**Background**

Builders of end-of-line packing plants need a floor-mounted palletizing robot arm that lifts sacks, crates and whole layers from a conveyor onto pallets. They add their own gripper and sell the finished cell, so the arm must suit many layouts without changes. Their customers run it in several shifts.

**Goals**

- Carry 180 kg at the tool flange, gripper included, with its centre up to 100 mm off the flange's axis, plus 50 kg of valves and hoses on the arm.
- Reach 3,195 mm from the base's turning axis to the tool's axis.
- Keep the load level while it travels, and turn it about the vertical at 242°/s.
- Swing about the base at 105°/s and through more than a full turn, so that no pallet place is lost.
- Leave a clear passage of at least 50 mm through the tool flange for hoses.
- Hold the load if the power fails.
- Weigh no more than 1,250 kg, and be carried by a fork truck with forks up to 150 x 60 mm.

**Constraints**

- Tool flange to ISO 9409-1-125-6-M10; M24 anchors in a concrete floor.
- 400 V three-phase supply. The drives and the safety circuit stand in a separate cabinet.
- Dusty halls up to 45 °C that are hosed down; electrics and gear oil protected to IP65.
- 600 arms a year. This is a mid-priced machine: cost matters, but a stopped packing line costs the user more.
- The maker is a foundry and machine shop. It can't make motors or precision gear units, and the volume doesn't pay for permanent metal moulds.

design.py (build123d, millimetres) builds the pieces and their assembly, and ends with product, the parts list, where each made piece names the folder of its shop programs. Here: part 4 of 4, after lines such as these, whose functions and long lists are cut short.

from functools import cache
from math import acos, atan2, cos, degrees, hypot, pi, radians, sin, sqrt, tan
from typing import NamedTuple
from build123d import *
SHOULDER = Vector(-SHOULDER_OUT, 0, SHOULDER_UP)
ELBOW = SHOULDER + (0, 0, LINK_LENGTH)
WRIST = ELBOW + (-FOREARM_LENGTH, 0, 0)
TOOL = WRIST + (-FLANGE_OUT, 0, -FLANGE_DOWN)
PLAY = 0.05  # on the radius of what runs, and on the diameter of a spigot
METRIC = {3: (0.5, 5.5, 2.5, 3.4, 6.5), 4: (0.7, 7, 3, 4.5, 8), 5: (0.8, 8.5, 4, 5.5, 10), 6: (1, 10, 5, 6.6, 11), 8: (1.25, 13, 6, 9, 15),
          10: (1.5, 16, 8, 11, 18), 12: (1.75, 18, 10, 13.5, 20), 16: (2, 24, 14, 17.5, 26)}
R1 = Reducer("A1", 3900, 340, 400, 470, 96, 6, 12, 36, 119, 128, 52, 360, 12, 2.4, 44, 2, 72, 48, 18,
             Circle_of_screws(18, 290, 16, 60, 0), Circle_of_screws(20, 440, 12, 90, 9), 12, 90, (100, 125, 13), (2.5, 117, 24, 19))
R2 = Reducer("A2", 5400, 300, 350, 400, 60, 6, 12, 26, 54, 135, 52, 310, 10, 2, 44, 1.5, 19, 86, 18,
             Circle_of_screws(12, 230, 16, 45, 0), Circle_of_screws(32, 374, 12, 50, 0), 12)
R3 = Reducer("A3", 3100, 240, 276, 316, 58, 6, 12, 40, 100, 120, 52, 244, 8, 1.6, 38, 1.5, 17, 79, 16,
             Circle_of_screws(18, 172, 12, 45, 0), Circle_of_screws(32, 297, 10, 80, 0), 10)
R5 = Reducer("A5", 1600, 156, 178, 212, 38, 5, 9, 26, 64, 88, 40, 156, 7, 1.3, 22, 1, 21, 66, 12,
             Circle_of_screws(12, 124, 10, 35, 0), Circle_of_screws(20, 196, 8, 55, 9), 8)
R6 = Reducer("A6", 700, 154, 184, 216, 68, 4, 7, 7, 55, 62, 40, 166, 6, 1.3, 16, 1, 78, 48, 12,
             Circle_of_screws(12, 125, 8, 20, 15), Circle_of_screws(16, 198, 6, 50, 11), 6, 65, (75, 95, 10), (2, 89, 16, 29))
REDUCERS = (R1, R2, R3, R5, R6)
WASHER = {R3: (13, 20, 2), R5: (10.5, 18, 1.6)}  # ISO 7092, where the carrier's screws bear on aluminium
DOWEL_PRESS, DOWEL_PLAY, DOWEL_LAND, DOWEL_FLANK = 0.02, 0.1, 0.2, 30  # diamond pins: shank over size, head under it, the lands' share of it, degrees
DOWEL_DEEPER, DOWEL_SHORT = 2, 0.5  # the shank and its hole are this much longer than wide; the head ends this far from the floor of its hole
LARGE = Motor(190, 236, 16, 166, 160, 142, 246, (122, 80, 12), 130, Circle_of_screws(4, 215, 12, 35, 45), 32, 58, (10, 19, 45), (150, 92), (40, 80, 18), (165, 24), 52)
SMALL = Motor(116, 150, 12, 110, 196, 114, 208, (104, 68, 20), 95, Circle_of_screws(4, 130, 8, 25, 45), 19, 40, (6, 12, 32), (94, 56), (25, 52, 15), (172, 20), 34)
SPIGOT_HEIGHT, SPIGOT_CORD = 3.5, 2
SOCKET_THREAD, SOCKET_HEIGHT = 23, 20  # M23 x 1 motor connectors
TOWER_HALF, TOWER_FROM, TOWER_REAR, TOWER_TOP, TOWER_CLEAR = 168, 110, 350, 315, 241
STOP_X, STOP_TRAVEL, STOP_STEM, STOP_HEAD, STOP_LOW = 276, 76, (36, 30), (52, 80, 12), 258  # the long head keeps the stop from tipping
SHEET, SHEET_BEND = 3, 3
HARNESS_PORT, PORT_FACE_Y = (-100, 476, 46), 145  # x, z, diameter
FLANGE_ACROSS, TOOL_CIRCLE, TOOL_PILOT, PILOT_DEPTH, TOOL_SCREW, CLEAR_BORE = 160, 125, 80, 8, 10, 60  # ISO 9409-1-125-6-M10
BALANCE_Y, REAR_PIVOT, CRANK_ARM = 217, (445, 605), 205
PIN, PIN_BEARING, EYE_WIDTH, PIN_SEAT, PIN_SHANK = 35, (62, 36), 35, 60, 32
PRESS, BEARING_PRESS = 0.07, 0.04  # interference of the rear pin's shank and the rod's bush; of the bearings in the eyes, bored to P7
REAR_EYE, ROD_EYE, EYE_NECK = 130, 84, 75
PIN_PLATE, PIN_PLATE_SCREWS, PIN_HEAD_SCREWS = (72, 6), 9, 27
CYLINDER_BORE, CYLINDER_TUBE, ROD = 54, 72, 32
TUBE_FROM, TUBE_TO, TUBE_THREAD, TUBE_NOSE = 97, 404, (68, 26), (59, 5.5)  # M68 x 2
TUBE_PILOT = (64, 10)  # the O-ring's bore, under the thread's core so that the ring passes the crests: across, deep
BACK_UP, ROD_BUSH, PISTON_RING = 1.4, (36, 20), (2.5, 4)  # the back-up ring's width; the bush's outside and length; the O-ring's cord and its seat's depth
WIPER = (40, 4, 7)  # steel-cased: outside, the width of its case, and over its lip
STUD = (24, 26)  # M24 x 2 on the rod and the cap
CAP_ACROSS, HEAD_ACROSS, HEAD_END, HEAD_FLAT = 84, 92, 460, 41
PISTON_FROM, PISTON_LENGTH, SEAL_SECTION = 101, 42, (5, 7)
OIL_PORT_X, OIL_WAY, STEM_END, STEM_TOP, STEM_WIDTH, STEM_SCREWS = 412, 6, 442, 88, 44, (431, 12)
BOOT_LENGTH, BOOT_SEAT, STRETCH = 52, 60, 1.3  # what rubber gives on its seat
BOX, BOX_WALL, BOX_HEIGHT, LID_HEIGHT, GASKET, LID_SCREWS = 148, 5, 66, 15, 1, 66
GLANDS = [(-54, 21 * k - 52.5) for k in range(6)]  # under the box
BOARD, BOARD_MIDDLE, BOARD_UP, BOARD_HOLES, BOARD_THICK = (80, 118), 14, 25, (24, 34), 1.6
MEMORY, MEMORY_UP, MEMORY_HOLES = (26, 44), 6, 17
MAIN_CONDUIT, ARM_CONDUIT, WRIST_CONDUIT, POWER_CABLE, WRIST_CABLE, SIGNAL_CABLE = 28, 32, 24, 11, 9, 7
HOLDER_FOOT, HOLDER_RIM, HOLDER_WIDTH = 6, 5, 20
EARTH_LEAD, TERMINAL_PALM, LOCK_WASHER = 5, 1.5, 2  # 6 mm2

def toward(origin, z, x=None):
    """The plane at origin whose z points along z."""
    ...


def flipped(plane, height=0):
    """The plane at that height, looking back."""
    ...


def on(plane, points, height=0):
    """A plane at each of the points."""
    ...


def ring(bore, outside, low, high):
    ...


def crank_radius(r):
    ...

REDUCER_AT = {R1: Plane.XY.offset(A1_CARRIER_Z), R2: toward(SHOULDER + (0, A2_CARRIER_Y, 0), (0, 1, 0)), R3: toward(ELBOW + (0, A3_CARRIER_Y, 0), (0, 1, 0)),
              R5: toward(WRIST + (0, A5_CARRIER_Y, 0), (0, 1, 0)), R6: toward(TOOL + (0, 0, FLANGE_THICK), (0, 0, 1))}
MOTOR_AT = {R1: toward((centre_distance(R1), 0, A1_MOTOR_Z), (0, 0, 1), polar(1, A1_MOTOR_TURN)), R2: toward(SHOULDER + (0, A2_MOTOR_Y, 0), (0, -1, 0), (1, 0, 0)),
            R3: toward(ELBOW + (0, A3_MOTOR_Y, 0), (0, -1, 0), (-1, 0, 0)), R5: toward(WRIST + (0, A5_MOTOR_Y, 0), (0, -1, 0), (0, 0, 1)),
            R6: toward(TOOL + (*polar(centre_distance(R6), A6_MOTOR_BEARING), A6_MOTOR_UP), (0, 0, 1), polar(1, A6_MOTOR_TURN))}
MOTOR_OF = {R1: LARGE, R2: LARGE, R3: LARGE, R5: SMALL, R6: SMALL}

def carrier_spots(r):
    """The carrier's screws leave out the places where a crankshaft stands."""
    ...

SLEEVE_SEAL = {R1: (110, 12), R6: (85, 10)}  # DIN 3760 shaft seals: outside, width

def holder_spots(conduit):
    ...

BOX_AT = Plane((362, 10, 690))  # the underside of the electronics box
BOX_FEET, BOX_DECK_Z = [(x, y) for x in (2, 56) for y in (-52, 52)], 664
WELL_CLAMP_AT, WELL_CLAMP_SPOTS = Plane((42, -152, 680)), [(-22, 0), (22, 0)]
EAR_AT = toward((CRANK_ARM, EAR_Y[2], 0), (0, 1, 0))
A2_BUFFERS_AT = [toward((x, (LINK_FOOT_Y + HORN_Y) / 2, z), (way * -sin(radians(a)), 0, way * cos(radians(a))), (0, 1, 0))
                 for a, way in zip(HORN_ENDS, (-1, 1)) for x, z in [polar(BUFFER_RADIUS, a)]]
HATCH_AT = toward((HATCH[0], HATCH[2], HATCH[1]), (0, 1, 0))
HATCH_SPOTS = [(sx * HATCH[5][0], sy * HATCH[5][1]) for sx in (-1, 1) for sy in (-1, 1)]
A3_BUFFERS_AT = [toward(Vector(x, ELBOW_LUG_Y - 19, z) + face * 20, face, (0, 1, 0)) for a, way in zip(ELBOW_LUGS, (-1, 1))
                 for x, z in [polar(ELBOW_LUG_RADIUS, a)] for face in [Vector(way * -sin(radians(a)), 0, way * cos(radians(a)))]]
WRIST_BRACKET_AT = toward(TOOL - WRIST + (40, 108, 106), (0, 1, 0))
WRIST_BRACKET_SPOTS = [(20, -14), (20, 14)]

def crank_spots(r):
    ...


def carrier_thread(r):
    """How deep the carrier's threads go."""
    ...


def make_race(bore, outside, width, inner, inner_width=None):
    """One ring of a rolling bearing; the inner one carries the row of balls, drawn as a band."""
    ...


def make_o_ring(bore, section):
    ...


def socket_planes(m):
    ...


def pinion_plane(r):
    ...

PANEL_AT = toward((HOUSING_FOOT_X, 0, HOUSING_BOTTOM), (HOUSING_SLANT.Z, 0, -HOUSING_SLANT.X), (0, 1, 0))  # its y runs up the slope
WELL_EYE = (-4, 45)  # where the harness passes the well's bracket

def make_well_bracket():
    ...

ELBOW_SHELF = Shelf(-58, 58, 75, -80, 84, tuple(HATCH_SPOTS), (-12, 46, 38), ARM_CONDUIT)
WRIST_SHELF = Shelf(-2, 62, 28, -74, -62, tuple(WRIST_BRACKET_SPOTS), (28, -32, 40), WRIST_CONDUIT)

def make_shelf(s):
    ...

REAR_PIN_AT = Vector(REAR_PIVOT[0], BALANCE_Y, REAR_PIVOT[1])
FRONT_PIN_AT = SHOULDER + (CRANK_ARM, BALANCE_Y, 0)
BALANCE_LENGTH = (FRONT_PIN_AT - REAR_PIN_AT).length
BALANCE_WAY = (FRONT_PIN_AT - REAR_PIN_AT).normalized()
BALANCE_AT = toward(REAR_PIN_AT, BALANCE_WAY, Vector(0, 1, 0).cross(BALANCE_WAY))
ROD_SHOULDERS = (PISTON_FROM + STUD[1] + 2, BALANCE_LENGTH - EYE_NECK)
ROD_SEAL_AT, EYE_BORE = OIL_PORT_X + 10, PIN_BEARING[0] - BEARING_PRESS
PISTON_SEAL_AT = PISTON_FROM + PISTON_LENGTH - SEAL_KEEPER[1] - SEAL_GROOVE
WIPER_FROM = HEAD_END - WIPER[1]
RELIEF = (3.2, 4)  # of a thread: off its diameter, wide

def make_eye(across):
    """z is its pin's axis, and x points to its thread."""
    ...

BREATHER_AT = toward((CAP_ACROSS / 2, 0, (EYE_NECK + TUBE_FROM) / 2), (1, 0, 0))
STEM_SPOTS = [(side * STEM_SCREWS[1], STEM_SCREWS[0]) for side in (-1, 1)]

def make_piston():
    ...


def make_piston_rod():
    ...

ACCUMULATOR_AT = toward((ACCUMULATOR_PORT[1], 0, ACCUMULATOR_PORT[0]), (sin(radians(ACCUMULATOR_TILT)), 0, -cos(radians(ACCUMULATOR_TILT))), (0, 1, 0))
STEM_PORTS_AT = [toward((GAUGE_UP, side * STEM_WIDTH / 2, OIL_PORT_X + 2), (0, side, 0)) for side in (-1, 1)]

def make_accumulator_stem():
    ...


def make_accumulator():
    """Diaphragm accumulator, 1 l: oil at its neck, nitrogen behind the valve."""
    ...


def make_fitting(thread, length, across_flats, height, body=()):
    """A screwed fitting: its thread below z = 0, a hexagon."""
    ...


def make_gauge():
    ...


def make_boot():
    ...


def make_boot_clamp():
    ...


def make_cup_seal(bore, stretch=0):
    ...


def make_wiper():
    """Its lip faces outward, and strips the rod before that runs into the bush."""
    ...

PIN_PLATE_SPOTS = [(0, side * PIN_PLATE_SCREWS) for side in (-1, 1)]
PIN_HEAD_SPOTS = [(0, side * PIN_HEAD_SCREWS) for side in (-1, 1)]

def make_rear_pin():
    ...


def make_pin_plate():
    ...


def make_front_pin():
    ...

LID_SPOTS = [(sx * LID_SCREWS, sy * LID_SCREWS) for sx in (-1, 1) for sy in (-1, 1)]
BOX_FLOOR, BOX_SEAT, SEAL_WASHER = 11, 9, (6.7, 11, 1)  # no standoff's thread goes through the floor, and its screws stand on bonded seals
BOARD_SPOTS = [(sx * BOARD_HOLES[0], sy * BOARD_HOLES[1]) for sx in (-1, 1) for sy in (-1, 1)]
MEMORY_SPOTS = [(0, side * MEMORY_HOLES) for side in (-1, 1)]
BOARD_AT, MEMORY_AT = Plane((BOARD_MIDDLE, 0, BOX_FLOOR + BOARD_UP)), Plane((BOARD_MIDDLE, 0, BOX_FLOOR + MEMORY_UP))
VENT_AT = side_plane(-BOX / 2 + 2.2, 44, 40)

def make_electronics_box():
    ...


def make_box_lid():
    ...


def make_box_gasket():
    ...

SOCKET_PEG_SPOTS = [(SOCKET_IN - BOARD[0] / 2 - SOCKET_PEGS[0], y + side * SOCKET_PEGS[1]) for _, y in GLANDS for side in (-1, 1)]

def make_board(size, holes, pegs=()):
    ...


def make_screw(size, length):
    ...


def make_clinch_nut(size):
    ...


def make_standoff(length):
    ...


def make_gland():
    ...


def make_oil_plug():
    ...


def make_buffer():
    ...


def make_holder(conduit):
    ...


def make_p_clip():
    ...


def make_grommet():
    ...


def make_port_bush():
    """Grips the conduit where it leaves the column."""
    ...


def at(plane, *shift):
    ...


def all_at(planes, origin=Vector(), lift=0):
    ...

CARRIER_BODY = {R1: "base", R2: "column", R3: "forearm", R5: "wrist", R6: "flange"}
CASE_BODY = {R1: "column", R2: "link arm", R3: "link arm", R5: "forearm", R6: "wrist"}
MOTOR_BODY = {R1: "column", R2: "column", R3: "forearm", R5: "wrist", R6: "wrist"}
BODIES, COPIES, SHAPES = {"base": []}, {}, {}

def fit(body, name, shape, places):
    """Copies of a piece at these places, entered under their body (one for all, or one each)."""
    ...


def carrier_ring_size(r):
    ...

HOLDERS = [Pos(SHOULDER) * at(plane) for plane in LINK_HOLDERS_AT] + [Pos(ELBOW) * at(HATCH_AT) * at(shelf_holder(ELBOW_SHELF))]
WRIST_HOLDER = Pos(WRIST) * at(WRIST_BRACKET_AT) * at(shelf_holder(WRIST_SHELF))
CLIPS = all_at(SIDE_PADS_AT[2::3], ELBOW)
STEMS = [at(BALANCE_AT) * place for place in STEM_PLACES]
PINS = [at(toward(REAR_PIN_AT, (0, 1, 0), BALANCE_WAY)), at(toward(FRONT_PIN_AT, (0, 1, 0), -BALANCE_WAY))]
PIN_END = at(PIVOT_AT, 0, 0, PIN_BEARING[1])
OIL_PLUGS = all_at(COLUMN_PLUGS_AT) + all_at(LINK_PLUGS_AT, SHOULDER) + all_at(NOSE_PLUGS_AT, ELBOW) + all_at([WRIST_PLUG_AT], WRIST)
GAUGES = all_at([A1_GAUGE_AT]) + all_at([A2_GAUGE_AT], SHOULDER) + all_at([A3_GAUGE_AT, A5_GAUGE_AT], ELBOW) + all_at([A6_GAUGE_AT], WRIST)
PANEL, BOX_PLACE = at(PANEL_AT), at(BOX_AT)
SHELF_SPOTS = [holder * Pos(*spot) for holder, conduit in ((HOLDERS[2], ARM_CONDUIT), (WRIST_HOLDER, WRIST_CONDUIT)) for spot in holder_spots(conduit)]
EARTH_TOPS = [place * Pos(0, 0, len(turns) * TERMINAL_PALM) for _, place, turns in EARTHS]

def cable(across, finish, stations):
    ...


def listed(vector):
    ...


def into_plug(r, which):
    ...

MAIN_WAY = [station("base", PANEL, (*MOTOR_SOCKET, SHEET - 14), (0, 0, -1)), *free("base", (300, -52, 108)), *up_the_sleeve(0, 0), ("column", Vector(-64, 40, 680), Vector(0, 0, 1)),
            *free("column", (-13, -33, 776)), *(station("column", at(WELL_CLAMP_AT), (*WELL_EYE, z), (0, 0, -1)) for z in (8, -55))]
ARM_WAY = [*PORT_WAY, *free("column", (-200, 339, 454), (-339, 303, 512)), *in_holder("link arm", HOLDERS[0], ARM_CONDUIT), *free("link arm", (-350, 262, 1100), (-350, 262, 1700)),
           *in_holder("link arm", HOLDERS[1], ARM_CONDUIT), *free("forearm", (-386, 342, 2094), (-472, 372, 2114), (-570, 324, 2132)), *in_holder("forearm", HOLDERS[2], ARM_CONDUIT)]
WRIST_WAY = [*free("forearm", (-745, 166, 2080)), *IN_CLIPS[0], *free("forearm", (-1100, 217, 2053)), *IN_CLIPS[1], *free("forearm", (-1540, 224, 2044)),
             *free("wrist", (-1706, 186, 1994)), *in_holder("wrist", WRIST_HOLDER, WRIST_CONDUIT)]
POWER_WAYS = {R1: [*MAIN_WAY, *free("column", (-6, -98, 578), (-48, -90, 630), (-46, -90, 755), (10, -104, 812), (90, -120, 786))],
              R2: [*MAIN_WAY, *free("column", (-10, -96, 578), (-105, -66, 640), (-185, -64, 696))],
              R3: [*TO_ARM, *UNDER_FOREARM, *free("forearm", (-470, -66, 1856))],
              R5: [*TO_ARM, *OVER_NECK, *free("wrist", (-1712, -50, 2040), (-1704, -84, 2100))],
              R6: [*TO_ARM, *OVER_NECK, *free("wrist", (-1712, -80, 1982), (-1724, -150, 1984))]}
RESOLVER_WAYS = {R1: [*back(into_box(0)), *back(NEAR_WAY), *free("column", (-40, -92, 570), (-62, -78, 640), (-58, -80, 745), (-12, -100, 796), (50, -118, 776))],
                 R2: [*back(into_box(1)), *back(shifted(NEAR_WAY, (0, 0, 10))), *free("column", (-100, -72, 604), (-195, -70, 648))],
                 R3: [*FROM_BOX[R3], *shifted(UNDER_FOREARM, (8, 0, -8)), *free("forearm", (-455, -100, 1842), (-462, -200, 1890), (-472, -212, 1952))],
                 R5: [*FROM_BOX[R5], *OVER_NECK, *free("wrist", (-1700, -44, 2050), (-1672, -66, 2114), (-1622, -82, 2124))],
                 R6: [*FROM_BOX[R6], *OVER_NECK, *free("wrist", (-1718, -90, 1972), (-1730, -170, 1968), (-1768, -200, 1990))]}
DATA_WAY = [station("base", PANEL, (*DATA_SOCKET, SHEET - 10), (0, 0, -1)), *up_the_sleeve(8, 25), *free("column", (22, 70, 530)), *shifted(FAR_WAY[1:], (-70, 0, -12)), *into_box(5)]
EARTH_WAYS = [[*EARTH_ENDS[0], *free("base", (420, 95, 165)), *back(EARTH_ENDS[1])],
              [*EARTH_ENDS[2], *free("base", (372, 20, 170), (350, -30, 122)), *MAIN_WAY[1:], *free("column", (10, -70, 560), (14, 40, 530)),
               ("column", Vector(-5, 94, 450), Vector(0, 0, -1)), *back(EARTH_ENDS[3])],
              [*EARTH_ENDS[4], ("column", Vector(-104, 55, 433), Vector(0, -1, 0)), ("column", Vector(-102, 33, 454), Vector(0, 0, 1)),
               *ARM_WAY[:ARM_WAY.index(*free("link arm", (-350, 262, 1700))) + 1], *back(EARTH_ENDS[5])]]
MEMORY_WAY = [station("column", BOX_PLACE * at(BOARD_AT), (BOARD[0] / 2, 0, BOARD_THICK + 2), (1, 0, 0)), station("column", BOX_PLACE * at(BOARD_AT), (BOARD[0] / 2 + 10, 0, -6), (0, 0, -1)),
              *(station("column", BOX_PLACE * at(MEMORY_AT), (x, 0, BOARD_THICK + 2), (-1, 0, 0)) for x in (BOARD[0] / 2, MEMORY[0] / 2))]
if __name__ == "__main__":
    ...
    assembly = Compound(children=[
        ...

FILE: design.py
        *fit("cylinder", "Rod bush", ring(ROD + PLAY, ROD_BUSH[0] + PRESS, -ROD_BUSH[1], 0), at(BALANCE_AT, 0, 0, WIPER_FROM)),  # Rod bush
        *fit("cylinder", "Rod wiper", make_wiper(), at(BALANCE_AT, 0, 0, WIPER_FROM)),  # Rod wiper
        *fit("cylinder", "Rod seal", make_cup_seal(ROD), at(flipped(BALANCE_AT, ROD_SEAL_AT + SEAL_SECTION[1]))),  # Rod seal
        *fit("cylinder", "Rod boot", make_boot(), at(BALANCE_AT, 0, 0, HEAD_END)),  # Rod boot
        *fit("cylinder", "Boot clamp", make_boot_clamp(), at(BALANCE_AT, 0, 0, HEAD_END)),  # Boot clamp
        *fit("cylinder", "Breather", make_fitting(10, 8, 14, 8, [(12, 8, 22), (16, 22, 30), (8, 30, 44)]), at(BALANCE_AT) * at(BREATHER_AT)),  # Breather
        *fit("cylinder", "Accumulator stem", make_accumulator_stem(), STEMS),  # Accumulator stem
        *fit("cylinder", "Stem O-ring", make_o_ring(9, 2), [stem * at(toward((HEAD_FLAT + 0.8, 0, OIL_PORT_X), (1, 0, 0))) for stem in STEMS]),  # Stem O-ring
        *fit("cylinder", "Stem screw", make_screw(8, 60), [stem * place for stem in STEMS for place in all_at(on(Plane.YZ.offset(STEM_TOP), STEM_SPOTS))]),  # Stem screw
        *fit("cylinder", "Accumulator", make_accumulator(), [stem * at(ACCUMULATOR_AT) for stem in STEMS]),  # Accumulator
        *fit("cylinder", "Pressure gauge", make_gauge(), STEMS[0] * at(STEM_PORTS_AT[1])),  # Pressure gauge
        *fit("cylinder", "Bursting disc", make_fitting(12, 9, 19, 14, [(14, 14, 20)]), STEMS[1] * at(STEM_PORTS_AT[1])),  # Bursting disc
        *fit("cylinder", "Filling valve", make_fitting(12, 9, 17, 8, [(12, 8, 16), (18, 16, 30)]), [stem * at(STEM_PORTS_AT[0]) for stem in STEMS]),  # Filling valve
        *fit("piston rod", "Piston rod", make_piston_rod(), at(BALANCE_AT)),  # Piston rod
        *fit("piston rod", "Piston", make_piston(), at(BALANCE_AT)),  # Piston
        *fit("piston rod", "Piston seal", make_cup_seal(CYLINDER_BORE - 2 * SEAL_SECTION[0], STRETCH), at(BALANCE_AT, 0, 0, PISTON_SEAL_AT)),  # Piston seal
        *fit("piston rod", "Piston O-ring", make_o_ring(ROD, PISTON_RING[0]), at(BALANCE_AT, 0, 0, PISTON_FROM + PISTON_LENGTH - PISTON_RING[1] + PISTON_RING[0] / 2)),  # Piston O-ring
        *fit("piston rod", "Rod eye", make_eye(ROD_EYE), PINS[1]),  # Rod eye
        *fit(["column", "link arm"], "Pivot bearing inner ring", make_race(PIN, *PIN_BEARING, True), [pin * Pos(0, 0, -PIN_BEARING[1] / 2) for pin in PINS]),  # Pivot bearing inner ring
        *fit(["cylinder", "piston rod"], "Pivot bearing outer ring", make_race(PIN, PIN_BEARING[0], EYE_WIDTH, False, PIN_BEARING[1]), [pin * Pos(0, 0, -EYE_WIDTH / 2) for pin in PINS]),  # Pivot bearing outer ring
        *fit("column", "Rear pin", make_rear_pin(), PIN_END),  # Rear pin
        *fit("column", "Pin plate", make_pin_plate(), PIN_END),  # Pin plate
        *fit("link arm", "Front pin", make_front_pin(), Pos(SHOULDER) * at(EAR_AT)),  # Front pin
        *fit("column", "Pin screw", make_screw(8, 20), [PIN_END * Pos(*spot, PIN_PLATE[1]) for spot in PIN_PLATE_SPOTS]),  # Pin screw
        *fit("link arm", "Pin screw", make_screw(8, 20), all_at(on(EAR_AT, PIN_HEAD_SPOTS, PIN_PLATE[1]), SHOULDER)),  # Pin screw

        *fit("column", "Box spacer", ring(6.6, 16, BOX_DECK_Z - BOX_AT.origin.Z, 0), all_at(on(BOX_AT, BOX_FEET))),  # Box spacer
        *fit("column", "Electronics box", make_electronics_box(), BOX_PLACE),  # Electronics box
        *fit("column", "Sealing washer", ring(*SEAL_WASHER[:2], 0, SEAL_WASHER[2]), all_at(on(BOX_AT, BOX_FEET, BOX_SEAT))),  # Sealing washer
        *fit("column", "Box screw", make_screw(6, 50), all_at(on(BOX_AT, BOX_FEET, BOX_SEAT + SEAL_WASHER[2]))),  # Box screw
        *fit("column", "Cable gland", make_gland(), [at(flipped(p)) for p in on(BOX_AT, GLANDS)]),  # Cable gland
        *fit("column", "Box vent", make_fitting(12, 10, 17, 6, [(15, 6, 16)]), BOX_PLACE * at(VENT_AT)),  # Box vent
        *fit("column", "Short standoff", make_standoff(MEMORY_UP), [BOX_PLACE * p for p in all_at(on(MEMORY_AT, MEMORY_SPOTS, -MEMORY_UP))]),  # Short standoff
        *fit("column", "Memory board", make_board(MEMORY, MEMORY_SPOTS), BOX_PLACE * at(MEMORY_AT)),  # Memory board
        *fit("column", "Long standoff", make_standoff(BOARD_UP), [BOX_PLACE * p for p in all_at(on(BOARD_AT, BOARD_SPOTS, -BOARD_UP))]),  # Long standoff
        *fit("column", "Resolver board", make_board(BOARD, BOARD_SPOTS, SOCKET_PEG_SPOTS), BOX_PLACE * at(BOARD_AT)),  # Resolver board
        *fit("column", "Board screw", make_screw(3, 6), [BOX_PLACE * p for p in all_at(on(MEMORY_AT, MEMORY_SPOTS) + on(BOARD_AT, BOARD_SPOTS), lift=BOARD_THICK)]),  # Board screw
        *fit("column", "Box gasket", make_box_gasket(), at(BOX_AT, 0, 0, BOX_HEIGHT)),  # Box gasket
        *fit("column", "Box lid", make_box_lid(), at(BOX_AT, 0, 0, BOX_HEIGHT + GASKET)),  # Box lid
        *fit("column", "Lid screw", make_screw(4, 20), all_at(on(BOX_AT, LID_SPOTS, BOX_HEIGHT + GASKET + LID_HEIGHT - 5))),  # Lid screw

        *fit("column", "Well bracket", make_well_bracket(), at(WELL_CLAMP_AT)),  # Well bracket
        *fit("column", "Grommet", make_grommet(), at(WELL_CLAMP_AT, *WELL_EYE)),  # Grommet
        *fit("column", "Port bush", make_port_bush(), at(toward((HARNESS_PORT[0], PORT_FACE_Y, HARNESS_PORT[1]), (0, 1, 0)))),  # Port bush
        *fit("forearm", "Elbow bracket", make_shelf(ELBOW_SHELF), Pos(ELBOW) * at(HATCH_AT)),  # Elbow bracket
        *fit("wrist", "Wrist bracket", make_shelf(WRIST_SHELF), Pos(WRIST) * at(WRIST_BRACKET_AT)),  # Wrist bracket
        *fit("column", "Bracket screw", make_screw(6, 12), all_at(on(WELL_CLAMP_AT, WELL_CLAMP_SPOTS, SHEET))),  # Bracket screw
        *fit("forearm", "Bracket screw", make_screw(6, 12), all_at(on(HATCH_AT, HATCH_SPOTS, SHEET), ELBOW)),  # Bracket screw
        *fit("wrist", "Bracket screw", make_screw(6, 12), all_at(on(WRIST_BRACKET_AT, WRIST_BRACKET_SPOTS, SHEET), WRIST)),  # Bracket screw
        *fit(["link arm", "link arm", "forearm"], "Conduit holder", make_holder(ARM_CONDUIT), HOLDERS),  # Conduit holder
        *fit("wrist", "Wrist conduit holder", make_holder(WRIST_CONDUIT), WRIST_HOLDER),  # Wrist conduit holder
        *fit("link arm", "Holder screw", make_screw(6, 12), [holder * Pos(*spot, HOLDER_FOOT) for holder in HOLDERS[:2] for spot in holder_spots(ARM_CONDUIT)]),  # Holder screw
        *fit(2 * ["forearm"] + 2 * ["wrist"], "Shelf nut", make_clinch_nut(6), [spot * Pos(0, 0, -SHEET) * Rot(180, 0, 0) for spot in SHELF_SPOTS]),  # Shelf nut
        *fit(2 * ["forearm"] + 2 * ["wrist"], "Shelf screw", make_screw(6, 16), [spot * Pos(0, 0, HOLDER_FOOT) for spot in SHELF_SPOTS]),  # Shelf screw
        *fit("forearm", "Conduit clip", make_p_clip(), CLIPS),  # Conduit clip
        *fit("forearm", "Clip screw", make_screw(6, 12), [clip * Pos(0, 0, 2) for clip in CLIPS]),  # Clip screw
        *fit(2 * ["link arm"] + 2 * ["forearm"], "Buffer", make_buffer(), all_at(A2_BUFFERS_AT, SHOULDER) + all_at(A3_BUFFERS_AT, ELBOW)),  # Buffer
        *fit(2 * ["column"] + 4 * ["link arm"] + 2 * ["forearm"] + ["wrist"], "Oil plug", make_oil_plug(), OIL_PLUGS),  # Oil plug
        *fit(["column", "link arm", "forearm", "forearm", "wrist"], "Mastering cartridge", make_fitting(8, 8, 13, 5, [(10, 5, 10), (14, 10, 18)]), GAUGES),  # Mastering cartridge
    ])

    # ============================================================ the product
    ORANGE, BLACK, STEEL = "#f7821e paint", "#26292e paint", "steel"
    DENSITY = {"steel": 7.85, "aluminium 6061-T6": 2.7, "copper": 8.0, "rubber NBR": 1.2, "rubber FKM": 1.8, "TPU": 1.2, "PA6": 1.14, "brass C360": 8.5}
    X, Y, Z = (Vector(v) for v in ((1, 0, 0), (0, 1, 0), (0, 0, 1)))

    def thread(male, across, pitch, start, end):
        return {"male": male, "d": across, "pitch": pitch, "from": listed(Vector(start)), "to": listed(Vector(end))}

    def stem(across, pitch, length):
        return thread(True, across, pitch, (0, 0, 0), (0, 0, -length))

    def made(name, material, finish, *threads):
        return {name: {"folder": name.lower().replace(" ", "_"), "material": material, "finish": finish, **({"threads": list(threads)} if threads else {})}}

    def bought(name, sold_as, material, finish, *threads):
        grams = round(SHAPES[name].volume * DENSITY[material] / 1000, 1)
        return {name: {"bought": sold_as, "material": material, "finish": finish, "grams": grams, **({"threads": list(threads)} if threads else {})}}

    def screws(name, size, length, finish="blackened steel"):
        return {name: {"bought": f"ISO4762 M{size}x{length}", "finish": finish}}

    def o_ring(name, bore, cord, rubber="NBR"):
        return bought(name, f"O-ring {bore} x {cord} {rubber}", f"rubber {rubber}", "black rubber")

    def of(*names):
        """Every copy of these pieces."""
        return [copy for name in names for copy in COPIES.get(name, [])]

    def riding(body, *names):
        return [copy for copy in of(*names) if copy in BODIES[body]]

    def put(copies, way=None, travel=60):
        return {"put": [copies] if isinstance(copies, str) else copies, **({"from": listed(Vector(way)), "travel": travel} if way else {})}

    def hinge(name, base, moves, origin, axis, span=None):
        return {"name": name, "type": "hinge", "on": base, "moves": moves, "at": listed(origin), "axis": listed(axis), **({"range": list(span)} if span else {})}

    RANGE = {R1: (-185, 185), R2: (-85, 50), R3: (-65, 90), R5: (-60, 130), R6: (-350, 350)}
    SPEED = {R1: 105, R2: 107, R3: 114, R5: 173, R6: 242}
    STALL, BRAKE, OVERLOAD, EFFICIENCY = {LARGE: 27, SMALL: 11}, {LARGE: 60, SMALL: 24}, 2.5, 0.85
    REDUCER_PARTS = {"reducer case": STEEL, "reducer carrier": STEEL, "reducer end plate": STEEL, "first disc": STEEL, "second disc": STEEL, "crankshaft": STEEL, "main bearing inner ring": STEEL,
                     "main bearing outer ring": STEEL, "reducer seal": "rubber FKM", "reducer O-ring": "rubber FKM", "centre gear": STEEL, "centre bearing inner ring": STEEL, "centre bearing outer ring": STEEL}
    MOTOR_PARTS = {"motor housing": "aluminium 6061-T6", "motor cap": "aluminium 6061-T6", "stator": "copper", "rotor": STEEL, "brake": STEEL, "resolver": STEEL,
                   "motor bearing inner ring": STEEL, "motor bearing outer ring": STEEL, "motor seal": "rubber FKM"}

    def crank_ratio(r):
        """Turns of the cranks on the carrier for one of the joint: one turn moves the case on by one pin."""
        return r.pins if r in (R1, R2) else -r.pins

    def input_ratio(r):
        """Turns of the input gear on the motor's own link; the hollow reducers have their motor on the case's side."""
        on_carrier = -crank_ratio(r) * r.crank_teeth / r.input_teeth
        return on_carrier - crank_ratio(r) / r.pins if r.sleeve else on_carrier

    def motor_ratio(r):
        """219.6, 235.4, 241.6, 125.7 and 78.6."""
        return abs(input_ratio(r) * (r.wheel[1] / r.wheel[3] if r.sleeve else 1))

    # Held at the worst pose, with 180 kg 100 mm off the flange's axis and 50 kg on the forearm: A2 4200 N m, A3 4100 N m, A5 760 N m.
    # A3 is then over its reducer's rating for life, but at 53 % of the peak, and under the 5500 N m that its motor gives for good.
    # The joints are filled with gear oil ISO VG 150, which is drawn off by suction through the same plugs
    # Lip and cup seals are drawn as they sit, without the bite of their lips
    pieces, joints, couples, drives, joins = {}, [], [], [], []
    for r in REDUCERS:
        a, m, here = r.name, MOTOR_OF[r], REDUCER_AT[r]
        reducer = f"{a} {'hollow ' if r.sleeve else ''}two-stage cycloidal reducer, {r.torque} N m"
        motor = f"{a} AC servo motor 400 V {STALL[m]} N m, to 4600 rpm, with 24 V brake of {BRAKE[m]} N m and resolver"
        size, paint = r.carrier_screws.size, BLACK if r in (R1, R2) else ORANGE
        threads = {"reducer carrier": [thread(False, size, METRIC[size][0], (x, y, 0), (x, y, carrier_thread(r))) for x, y in carrier_spots(r)],
                   "motor housing": [thread(True, SOCKET_THREAD, 1, socket.origin, socket.offset(-11).origin) for socket in socket_planes(m)]}
        looks = {"reducer case": ORANGE, "reducer carrier": BLACK if r in (R1, R6) else ORANGE, "motor housing": paint, "motor cap": paint, "stator": "copper"}
        for sold_as, parts in ((reducer, REDUCER_PARTS), (motor, MOTOR_PARTS)):
            for part, material in parts.items():
                if f"{a} {part}" in COPIES:
                    pieces |= bought(f"{a} {part}", sold_as, material, looks.get(part, STEEL if material == STEEL else "black rubber"), *threads.get(part, ()))
        pieces |= made(f"{a} pinion", "case-hardening steel 16MnCr5", STEEL) | screws(f"{a} carrier screw", *r.carrier_screws[2:4])
        pieces |= screws(f"{a} case screw", *r.case_screws[2:4], ORANGE) | screws(f"{a} motor screw", *m.screws[2:4], paint)
        pieces |= bought(f"{a} dowel", f"diamond locating pin, hardened, shank {r.dowel} p6 x {r.dowel + DOWEL_DEEPER}, head {r.dowel - DOWEL_PLAY:g} x {r.dowel - DOWEL_SHORT:g}", STEEL, STEEL)
        pieces |= o_ring(f"{a} carrier O-ring", *carrier_ring_size(r), "FKM") | o_ring(f"{a} spigot O-ring", m.spigot - 2 * SPIGOT_CORD, SPIGOT_CORD, "FKM")
        if r in WASHER:
            pieces |= bought(f"{a} carrier washer", "washer ISO 7092, 300 HV, {} x {} x {}".format(*WASHER[r]), STEEL, "blackened steel")
        if r.sleeve:
            pieces |= made(f"{a} sleeve", "steel C45", "blackened steel") | bought(f"{a} sleeve seal", "shaft seal DIN 3760 A {} x {} x {} FKM".format(r.sleeve, *SLEEVE_SEAL[r]), "rubber FKM", "black rubber")

        fixed, moving = (CARRIER_BODY[r], CASE_BODY[r]) if r in (R1, R2) else (CASE_BODY[r], CARRIER_BODY[r])
        joints.append(hinge(a, fixed, moving, here.origin, here.z_dir, RANGE[r]))
        for k, spot in enumerate(crank_spots(r), 1):
            joints.append(hinge(f"{a} crank {k}", CARRIER_BODY[r], f"{a} crank {k}", here.from_local_coords((*spot, 0)), here.z_dir))
            couples.append({"follows": f"{a} crank {k}", "drive": f"{a} first disc", "ratio": -1, "between": [f"{a} crankshaft-{k}", f"{a} first disc-1"], "unit": True})
        for disc, side in ((f"{a} first disc", 1), (f"{a} second disc", -1)):
            joints.append(hinge(disc, f"{a} crank 1", disc, here.from_local_coords((crank_radius(r) + side * r.eccentric, 0, 0)), here.z_dir))
            couples.append({"follows": disc, "drive": a, "ratio": -crank_ratio(r), "between": [f"{disc}-1", f"{a} reducer case-1"], "unit": True})
        joints.append(hinge(f"{a} rotor", MOTOR_BODY[r], f"{a} rotor", MOTOR_AT[r].origin, here.z_dir))
        if r.sleeve:
            joints.append(hinge(f"{a} centre gear", CASE_BODY[r], f"{a} centre gear", here.origin, here.z_dir))
            couples.append({"follows": f"{a} centre gear", "drive": a, "ratio": input_ratio(r), "between": [f"{a} centre gear-1", f"{a} crankshaft-1"], "unit": True})
            couples.append({"follows": f"{a} rotor", "drive": f"{a} centre gear", "ratio": -r.wheel[1] / r.wheel[3], "between": [f"{a} pinion-1", f"{a} centre gear-1"]})
        else:
            couples.append({"follows": f"{a} rotor", "drive": f"{a} crank 1", "ratio": -r.crank_teeth / r.input_teeth, "between": [f"{a} pinion-1", f"{a} crankshaft-1"]})
        rated = min(r.torque, round(STALL[m] * motor_ratio(r) * EFFICIENCY, -1))
        drives.append({"joint": a, "by": [f"{a} stator-1", f"{a} rotor-1"], "rated": rated, "peak": OVERLOAD * rated, "speed": SPEED[r], "brake": True})

    STUD_THREAD = lambda male, start, end: thread(male, STUD[0], 2, (0, 0, start), (0, 0, end))
    TUBE_END = lambda male, z, way: thread(male, TUBE_THREAD[0], 2, (0, 0, z + way * TUBE_PILOT[1]), (0, 0, z + way * TUBE_THREAD[1]))
    EYE_THREAD = thread(False, STUD[0], 2, (EYE_NECK, 0, 0), (EYE_NECK - STUD[1] - 3, 0, 0))
    PIVOT_BEARING = f"double-row full-complement cylindrical roller bearing NNF 5007, sealed and greased, {PIN} x {PIN_BEARING[0]} x {PIN_BEARING[1]}"
    PLUG_THREAD = thread(False, SOCKET_THREAD, 1, (0, 0, -10), (0, 0, 0))
    # The mastering cartridges are there, but not the notches that they sense on the next link
    for entry in (made("Base", "ductile iron", BLACK), made("Column", "ductile iron", ORANGE), made("Link arm", "ductile iron", ORANGE), made("Forearm", "aluminium A356", ORANGE),
                  made("Wrist housing", "aluminium A356", ORANGE), made("Flange", "alloy steel 42CrMo4", "blackened steel"), made("Fork pocket", "mild steel S235", BLACK),
                  made("Stop lug", "alloy steel 42CrMo4", ORANGE), made("Trailing stop", "steel C45", "blackened steel"), made("Stop cover", "mild steel S235", BLACK),
                  made("Connector housing", "mild steel S235", BLACK), made("Connector panel", "mild steel S235", BLACK),
                  made("Cylinder eye", "steel C45", BLACK, EYE_THREAD), made("Rod eye", "steel C45", BLACK, EYE_THREAD),
                  made("Cylinder cap", "steel C45", BLACK, STUD_THREAD(True, EYE_NECK - STUD[1], EYE_NECK - RELIEF[1]), TUBE_END(False, TUBE_FROM, 1)),
                  made("Cylinder tube", "structural steel S355", BLACK, TUBE_END(True, TUBE_FROM, 1), TUBE_END(True, TUBE_TO, -1)), made("Cylinder head", "steel C45", BLACK, TUBE_END(False, TUBE_TO, -1)),
                  made("Piston", "ductile iron", STEEL, STUD_THREAD(False, PISTON_FROM, ROD_SHOULDERS[0])),
                  made("Piston rod", "alloy steel 42CrMo4", "chrome", *(STUD_THREAD(True, z + way * RELIEF[1], z + way * STUD[1]) for z, way in zip(ROD_SHOULDERS, (-1, 1)))),
                  made("Accumulator stem", "steel C45", BLACK), made("Rear pin", "alloy steel 42CrMo4", STEEL), made("Front pin", "alloy steel 42CrMo4", "blackened steel"), made("Pin plate", "mild steel S235", BLACK),
                  made("Electronics box", "aluminium A356", ORANGE), made("Box lid", "aluminium A356", ORANGE), made("Box gasket", "rubber NBR", "black rubber"),
                  made("Resolver board", "FR4", "green plastic"), made("Memory board", "FR4", "green plastic"),
                  made("Well bracket", "mild steel S235", ORANGE), made("Elbow bracket", "mild steel S235", ORANGE), made("Wrist bracket", "mild steel S235", ORANGE),

                  bought("Power plug", "M23 angled power plug, 8 poles, 630 V 30 A, keyed", "aluminium 6061-T6", ORANGE, PLUG_THREAD),
                  bought("Resolver plug", "M23 angled signal plug, 12 poles, keyed", "aluminium 6061-T6", ORANGE, PLUG_THREAD),
                  bought("Motor connector", "heavy-duty connector 16B with hood and sealed back, 690 V 40 A, keyed", "PA6", BLACK),
                  bought("Data connector", "M23 panel socket with cap, 17 poles, keyed", "brass C360", BLACK, stem(SOCKET_THREAD, 1, 10)),
                  bought("Data connector nut", "lock nut M23 x 1", "brass C360", "brass", thread(False, SOCKET_THREAD, 1, (0, 0, 0), (0, 0, 4))),
                  o_ring("Tube O-ring", TUBE_NOSE[0], 3), o_ring("Stem O-ring", 9, 2), o_ring("Piston O-ring", ROD, PISTON_RING[0]),
                  bought("Back-up ring", f"back-up ring {TUBE_NOSE[0]} x {TUBE_PILOT[0]} x {BACK_UP}, polyurethane", "TPU", "white plastic"),
                  bought("Rod bush", f"wrapped composite bush {ROD} x {ROD_BUSH[0]} x {ROD_BUSH[1]}, PTFE-lined", STEEL, "bronze"),
                  bought("Rod seal", f"hydraulic rod seal {ROD}, polyurethane, 400 bar", "TPU", "blue plastic"), bought("Piston seal", f"hydraulic piston seal {CYLINDER_BORE}, polyurethane, 400 bar", "TPU", "blue plastic"),
                  bought("Rod wiper", "rod wiper {} x {} x {} / {}, polyurethane in a steel case".format(ROD, *WIPER), "TPU", "blue plastic"),
                  bought("Rod boot", "bellows for a piston rod, NBR", "rubber NBR", "black rubber"), bought("Boot clamp", "stepless ear clamp 66 x 7, stainless", STEEL, STEEL),
                  bought("Earth washer", "spring lock washer M8, DIN 127 B, 8.1 x 14.8 x 2", STEEL, "zinc steel"), bought("Breather", "breather filter M10 x 1", STEEL, BLACK, stem(10, 1, 8)),
                  bought("Accumulator", "diaphragm accumulator 1 l, 350 bar, nitrogen at 156 bar, with sealing ring", STEEL, BLACK, stem(18, 1.5, 10)),
                  bought("Pressure gauge", "pressure gauge 50 mm, 0 to 400 bar, with sealing ring", "aluminium 6061-T6", BLACK, stem(12, 1.5, 9)),
                  bought("Bursting disc", "bursting disc plug 350 bar, M12 x 1.5, with sealing ring", STEEL, BLACK, stem(12, 1.5, 9)), bought("Filling valve", "test and filling coupling M12 x 1.5 with check valve and sealing ring", STEEL, BLACK, stem(12, 1.5, 9)),
                  bought("Pivot bearing inner ring", PIVOT_BEARING, STEEL, STEEL), bought("Pivot bearing outer ring", PIVOT_BEARING, STEEL, STEEL),
                  bought("Box spacer", "aluminium spacer 16 x 6.6 x 26", "aluminium 6061-T6", ORANGE), bought("Cable gland", "cable gland M16 x 1.5, long thread, IP68", "PA6", ORANGE, stem(16, 1.5, 12)),
                  bought("Box vent", "pressure equalising plug M12 x 1.5, IP68", "PA6", ORANGE, stem(12, 1.5, 10)),
                  bought("Sealing washer", "bonded seal M6, 6.7 x 11 x 1, nitrile", STEEL, "zinc steel"), bought("Ring terminal", "bare ring terminal 6 mm2, M8", "copper", "tin"),
                  bought("Port bush", f"slit rubber bush {HARNESS_PORT[2]} for conduit {ARM_CONDUIT}", "rubber NBR", "black rubber"),
                  {"Panel nut": {"bought": "CLINCH M4"}, "Housing nut": {"bought": "CLINCH M5"}, "Shelf nut": {"bought": "CLINCH M6"}},
                  *(bought(name, f"hexagon standoff M3 x {length}, male and female", "brass C360", "brass", stem(3, 0.5, 6), thread(False, 3, 0.5, (0, 0, length), (0, 0, length - 5)))
                    for name, length in (("Short standoff", MEMORY_UP), ("Long standoff", BOARD_UP))),
                  bought("Grommet", f"rubber grommet {MAIN_CONDUIT}", "rubber NBR", ORANGE), bought("Conduit holder", f"conduit holder {ARM_CONDUIT}", "PA6", ORANGE),
                  bought("Wrist conduit holder", f"conduit holder {WRIST_CONDUIT}", "PA6", ORANGE), bought("Conduit clip", f"P-clip {WRIST_CONDUIT}", STEEL, ORANGE),
                  bought("Buffer", "polyurethane stop buffer 36 x 18, M10", "TPU", ORANGE, stem(10, 1.5, 16)), bought("Oil plug", "screw plug DIN 908 M18 x 1.5 with sealing ring", STEEL, ORANGE, stem(18, 1.5, 11)),
                  bought("Mastering cartridge", "mastering gauge cartridge M8 x 1", STEEL, ORANGE, stem(8, 1, 8)), {"Set screw": {"bought": "ISO4026 M6x6"}, "Earth nut": {"bought": "ISO4032 M8"}},
                  screws("Pocket screw", 12, 35), screws("Lug screw", 12, 120, ORANGE), screws("Stop cover screw", 8, 16), screws("Housing screw", 8, 16), screws("Panel screw", 5, 10),
                  screws("Connector screw", 4, 10), screws("Earth bolt", 8, 25), screws("Stem screw", 8, 60), screws("Pin screw", 8, 20), screws("Box screw", 6, 50), screws("Board screw", 3, 6),
                  screws("Lid screw", 4, 20, ORANGE), screws("Bracket screw", 6, 12, ORANGE), screws("Holder screw", 6, 12, ORANGE), screws("Shelf screw", 6, 16, ORANGE),
                  screws("Clip screw", 6, 12, ORANGE), screws("Earth screw", 8, 14, "zinc steel")):
        pieces |= entry

    CASTING = {"base": "Base-1", "column": "Column-1", "link arm": "Link arm-1", "forearm": "Forearm-1", "wrist": "Wrist housing-1", "flange": "Flange-1"}
    joins += [[f"{r.name} dowel-{k}", CASTING[side[r]], "press"] for r in REDUCERS for k, side in ((1, CARRIER_BODY), (2, CASE_BODY))]
    joins += [["A1 sleeve seal-1", "Column-1", "press"], ["A6 sleeve seal-1", "Wrist housing-1", "press"], ["Rear pin-1", "Column-1", "press"],
              ["Pivot bearing outer ring-1", "Cylinder eye-1", "press"], ["Pivot bearing outer ring-2", "Rod eye-1", "press"], ["Rod boot-1", "Cylinder head-1", "press"],
              ["Rod bush-1", "Cylinder head-1", "press"], ["Rod wiper-1", "Cylinder head-1", "press"], ["Rod seal-1", "Cylinder head-1", "press"], ["Piston seal-1", "Piston-1", "press"], ["Grommet-1", "Well bracket-1", "snap"],
              ["Boot clamp-1", "Rod boot-1", "clamp"], ["Port bush-1", "Column-1", "press"], ["Tube O-ring-1", "Cylinder tube-1", "press"],
              ["A1 carrier O-ring-1", "A1 sleeve-1", "press"], ["A6 carrier O-ring-1", "A6 sleeve-1", "press"], ["Piston O-ring-1", "Piston rod-1", "press"]]
    joins += [[nut, sheet, "press"] for nuts, sheet in ((of("Housing nut"), "Connector housing-1"), (of("Panel nut"), "Connector panel-1"), (of("Shelf nut")[:2], "Elbow bracket-1"),
                                                       (of("Shelf nut")[2:], "Wrist bracket-1")) for nut in nuts]

    def balance_length(a2):
        return (SHOULDER + Vector(CRANK_ARM, BALANCE_Y, 0).rotate(Axis.Y, a2) - REAR_PIN_AT).length

    joints += [hinge("cylinder swing", "column", "cylinder", REAR_PIN_AT, Y),
               {"name": "rod travel", "type": "slide", "on": "cylinder", "moves": "piston rod", "at": listed(FRONT_PIN_AT), "axis": listed(BALANCE_WAY),
                "range": [-2, round(balance_length(RANGE[R2][0]) - BALANCE_LENGTH) + 2]},
               {"name": "trailing stop", "type": "slide", "on": "base", "moves": "trailing stop", "at": [STOP_X, 0, TOWER_TOP], "axis": listed(Y), "range": [-STOP_TRAVEL, STOP_TRAVEL]}]

    # ------------------------------------------------------------ order of assembly
    def reducer_unit(r):
        return of(*(f"{r.name} {part}" for part in REDUCER_PARTS))

    def case_on(r):
        """The reducer goes into the link that takes its case."""
        way = -REDUCER_AT[r].z_dir
        return [*([put(f"{r.name} sleeve seal-1", way, 200)] if r.sleeve else []), put(f"{r.name} dowel-2", way, 40), put(reducer_unit(r), way, 220), put(of(f"{r.name} case screw"), way, 140),
                *([{"group": f"{r.name} sleeve", "steps": [put(f"{r.name} sleeve-1"), put(f"{r.name} carrier O-ring-1", -way, 260)]}, put(f"@{r.name} sleeve", way, 260)] if r.sleeve else [])]

    def earthed(k, terminals):
        way = Plane(EARTH_TOPS[k]).z_dir
        return [put(copy, way, 30) for copy in (*(f"Ring terminal-{n}" for n in terminals), f"Earth washer-{k + 1}", f"Earth screw-{k}")]

    def motor_group(r):
        k, shaft = REDUCERS.index(r) + 1, pinion_plane(r)
        return {"group": f"{r.name} motor", "steps": [put(of(*(f"{r.name} {part}" for part in MOTOR_PARTS))), put(f"{r.name} pinion-1", shaft.z_dir, 70), put(f"Set screw-{k}", shaft.x_dir, 20),
                                                     put([f"Power plug-{k}", f"Resolver plug-{k}"], MOTOR_AT[r].x_dir, 40)]}

    def motor_on(r):
        return [motor_group(r), put(f"{r.name} spigot O-ring-1", MOTOR_AT[r].z_dir, 450), put(f"@{r.name} motor", MOTOR_AT[r].z_dir, 450), put(of(f"{r.name} motor screw"), MOTOR_AT[r].z_dir, 280)]

    def screwed_in(name, places, travel=30):
        return [put(copy, Plane(place).z_dir, travel) for copy, place in zip(of(name), places)]

    UPWARD, NORMAL = BALANCE_AT.x_dir, PANEL_AT.z_dir
    counterbalance = [
        {"group": "rod", "steps": [put("Piston-1"), put(["Piston seal-1", "Piston O-ring-1"], BALANCE_WAY), put("Piston rod-1", BALANCE_WAY)]},
        {"group": "cylinder head", "steps": [put("Cylinder head-1"), put("Rod bush-1", BALANCE_WAY), put("Rod wiper-1", BALANCE_WAY), put("Rod seal-1", -BALANCE_WAY)]},
        {"group": "rear eye", "steps": [put("Cylinder eye-1"), put(["Pivot bearing outer ring-1", "Pivot bearing inner ring-1"], Y)]},
        {"group": "rod eye", "steps": [put("Rod eye-1"), put(["Pivot bearing outer ring-2", "Pivot bearing inner ring-2"], Y)]},
        {"group": "boot", "steps": [put("Rod boot-1"), put("Boot clamp-1", -BALANCE_WAY, 20)]},
        put("Cylinder tube-1"), put("@rod", -BALANCE_WAY, 480), put("Back-up ring-1", BALANCE_WAY, 180), put("Tube O-ring-1", BALANCE_WAY, 180), put("@cylinder head", BALANCE_WAY, 200),
        put("Cylinder cap-1", -BALANCE_WAY), put("@boot", BALANCE_WAY, 110), put("@rod eye", BALANCE_WAY), put("@rear eye", -BALANCE_WAY), put("Breather-1", UPWARD),
        *(put(copies, side * UPWARD, 90) for k, side in ((1, 1), (2, -1)) for copies in (f"Stem O-ring-{k}", f"Accumulator stem-{k}", [f"Stem screw-{2 * k - 1}", f"Stem screw-{2 * k}"])),
        *screwed_in("Accumulator", [place * at(ACCUMULATOR_AT) for place in STEMS]), *screwed_in("Filling valve", [place * at(STEM_PORTS_AT[0]) for place in STEMS]),
        *screwed_in("Pressure gauge", [STEMS[0] * at(STEM_PORTS_AT[1])]), *screwed_in("Bursting disc", [STEMS[1] * at(STEM_PORTS_AT[1])])]
    order = [
        put("Base-1"), put("A1 dowel-1", Z),
        {"group": "column", "steps": [put("Column-1"), *case_on(R1), put("Stop lug-1", -Z), put(of("Lug screw"), -Z, 140), put(["A2 dowel-1", "A2 carrier O-ring-1"], Y),
                                      put("Port bush-1", Y), *earthed(2, (4, 5))]},

        put("@column", Z, 200), put(of("A1 carrier screw"), -Z, 70), put("Trailing stop-1", Z, 80), put("Stop cover-1", X, 90), put(of("Stop cover screw"), Z, 20), *motor_on(R1),
        {"group": "link arm", "steps": [put("Link arm-1"), *case_on(R2), *case_on(R3), *screwed_in("Buffer", all_at(A2_BUFFERS_AT)), *earthed(3, (6,))]},
        put("@link arm", Y, 300), put(of("A2 carrier screw"), -Y, 300), *motor_on(R2),
        {"group": "forearm", "steps": [put("Forearm-1"), put(["A3 dowel-1", "A3 carrier O-ring-1"], Y), *case_on(R5), *screwed_in("Buffer", all_at(A2_BUFFERS_AT + A3_BUFFERS_AT))[2:]]},
        put("@forearm", -Y, 200), put(of("A3 carrier washer"), -Y, 220), put(of("A3 carrier screw"), -Y, 220), *motor_on(R3),
        {"group": "wrist", "steps": [put("Wrist housing-1"), put(["A5 dowel-1", "A5 carrier O-ring-1"], Y), *case_on(R6), {"group": "flange", "steps": [put("Flange-1"), put("A6 dowel-1", Z)]},
                                     put("@flange", -Z), put(of("A6 carrier screw"), -Z), *motor_on(R6)]},
        put("@wrist", -Y, 200), put(of("A5 carrier washer"), -Y, 160), put(of("A5 carrier screw"), -Y, 160), *motor_on(R5),
        {"group": "counterbalance", "steps": counterbalance},
        {"put": ["@counterbalance"], "path": [[126, 0, 432], [300, 0, 0]]}, put(["Rear pin-1", "Front pin-1"], Y, 140), put("Pin plate-1", Y), put(of("Pin screw"), Y),
        *screwed_in("Oil plug", OIL_PLUGS, 16), *screwed_in("Mastering cartridge", GAUGES, 12),
        {"group": "box", "steps": [put("Electronics box-1"), put(of("Cable gland"), -Z), put("Box vent-1", -Y), put(of("Short standoff", "Long standoff"), Z, 90)]},
        put(of("Box spacer"), Z), put("@box", Z, 100), put(of("Sealing washer"), Z, 90), put(of("Box screw"), Z, 120), put("Memory board-1", Z, 90), put(of("Board screw")[:2], Z, 90),
        put("Resolver board-1", Z, 90), put(of("Board screw")[2:], Z, 90), put("Box gasket-1", Z), put("Box lid-1", Z), put(of("Lid screw"), Z),
        {"group": "well bracket", "steps": [put("Well bracket-1"), put("Grommet-1", Z, 20)]}, put("@well bracket", Z, 40), put(riding("column", "Bracket screw"), Z, 30),
        *({"group": name.lower(), "steps": [put(f"{name}-1"), put(of("Shelf nut")[k:k + 2], -Z, 10)]} for name, k in (("Elbow bracket", 0), ("Wrist bracket", 2))),
        put("@elbow bracket", Y, 100), put("@wrist bracket", Y, 100), put(of("Bracket screw")[2:], Y, 30), put(of("Conduit clip"), Y), put(of("Clip screw"), Y),
        {"put": ["Conduit holder-1"], "path": [listed(5 * Y), listed(-250 * Z)]}, put("Conduit holder-2", Y, 120), put(of("Holder screw"), Y, 30),
        put(["Conduit holder-3", "Wrist conduit holder-1"], Z), put(of("Shelf screw"), Z), *earthed(1, (2, 3)),
        {"group": "housing", "steps": [put("Connector housing-1"), put(of("Housing nut"), -NORMAL, 10)]}, put("@housing", X, 100), put(of("Housing screw"), X, 30),
        {"group": "panel", "steps": [put("Connector panel-1"), put(of("Panel nut"), -NORMAL), put(of("Motor connector", "Data connector"), NORMAL), put(of("Connector screw"), NORMAL, 110),
                                     put(["Data connector nut-1", "Ring terminal-1"], -NORMAL), put("Earth bolt-1", -NORMAL), put("Earth washer-1", NORMAL), put("Earth nut-1", NORMAL)]},
        put("@panel", NORMAL), put(of("Panel screw"), NORMAL),
        *({"put": of(name)[k * count:(k + 1) * count], "path": [[0, 0, 45], [0, 200 if k % 2 else -200, 0]]} for name, count in (("Fork pocket", 1), ("Pocket screw", 2)) for k in range(4))]

    def stroke(a1, a2, a3, a6, seconds):
        """A5 follows A2 and A3, and keeps the flange level."""
        return {"move": {"A1": a1, "A2": a2, "A3": a3, "A5": -a2 - a3, "A6": a6}, "seconds": seconds}

    product = {
        "name": "Five-axis palletizing robot, 180 kg",
        "yearly": 600,
        "pieces": pieces,
        "bodies": BODIES,
        "joins": joins,
        "joints": joints,
        "stops": [{"joint": "trailing stop", "at": side * STOP_TRAVEL, "between": ["Trailing stop-1", "Base-1"]} for side in (-1, 1)],
        "loops": [{"between": ["piston rod", "link arm"], "at": listed(FRONT_PIN_AT), "axis": listed(Y)}],
        "couples": couples,
        # The lug pushes the stop ahead of it from about 170 degrees on, and both come to rest at 186
        "followers": [{"joint": "trailing stop", "between": ["Trailing stop-1", "Stop lug-1"], "pushed": True}],
        "drives": drives,
        "tools": [{"on": "Flange-1", "at": listed(TOOL), "payload_kg": 180}],
        # The drives, their fuses and contactors and the two-channel stop circuit are in the controller's cabinet, which is left out.
        # 400 V three-phase, one servo drive for each motor, through the motor connector, each with its earth core:
        # A1 to A3 20 A, and 51 A for two seconds, on 4 x 4 mm2; A5 and A6 8 A, and 21 A for two seconds, on 4 x 1.5 mm2. The plugs' ratings are for lasting current.
        # 24 V for the brakes, 1.2 A each on A1 to A3 and 0.7 A on A5 and A6, from the drives' brake outputs on a screened pair in the same cables; a stop cuts both, and the brakes close.
        # 24 V, 0.1 A for the resolver board, through the data connector; the board makes 5 V, feeds the memory board, and excites the resolvers (ratio 0.5) with 2 V at 8 kHz.
        # Each motor's resolver and winding sensor go by their own cable to sockets J1 to J5 of the resolver board.
        # Earth leads run from the panel's bolt to base, column and link arm, each on its own screw; forearm and wrist are earthed through their motors' flanges.
        # In the conduits the cores run loose and fill 50 to 63 % of the bore; they are drawn at the diameter of their sleeved branches throughout
        "cables": [cable(MAIN_CONDUIT, ORANGE, MAIN_WAY), cable(ARM_CONDUIT, ORANGE, ARM_WAY), cable(WRIST_CONDUIT, ORANGE, WRIST_WAY),
                   *(cable(POWER_CABLE if MOTOR_OF[r] is LARGE else WRIST_CABLE, ORANGE, POWER_WAYS[r] + into_plug(r, 0)) for r in REDUCERS),
                   *(cable(SIGNAL_CABLE, ORANGE, RESOLVER_WAYS[r] + into_plug(r, 1)) for r in REDUCERS),
                   cable(SIGNAL_CABLE, ORANGE, DATA_WAY), *(cable(EARTH_LEAD, "green plastic", way) for way in EARTH_WAYS), cable(3, "grey plastic", MEMORY_WAY)],
        "order": order,
        "show": [stroke(-50, -35, -12, 0, 1), stroke(-50, -5, 5, 0, 0.6), stroke(60, -15, 25, 90, 1.7), stroke(60, -62, 18, 90, 0.9), stroke(60, 8, -10, 90, 1.1), stroke(0, 0, 0, 0, 1)],
        "stands": False,
        "mounted": ["Base-1"],
        "spec": {"grams": 1093000, "volts": 400, "ip": 65, "mates": [["Flange-1", f"PCD {TOOL_CIRCLE}"]],
                 "loads": [{"on": "Flange-1", "newtons": 5400, "way": [0, 0, -1], "at": listed(TOOL)}, {"in": "Cylinder tube-1", "bar": 350}]}}
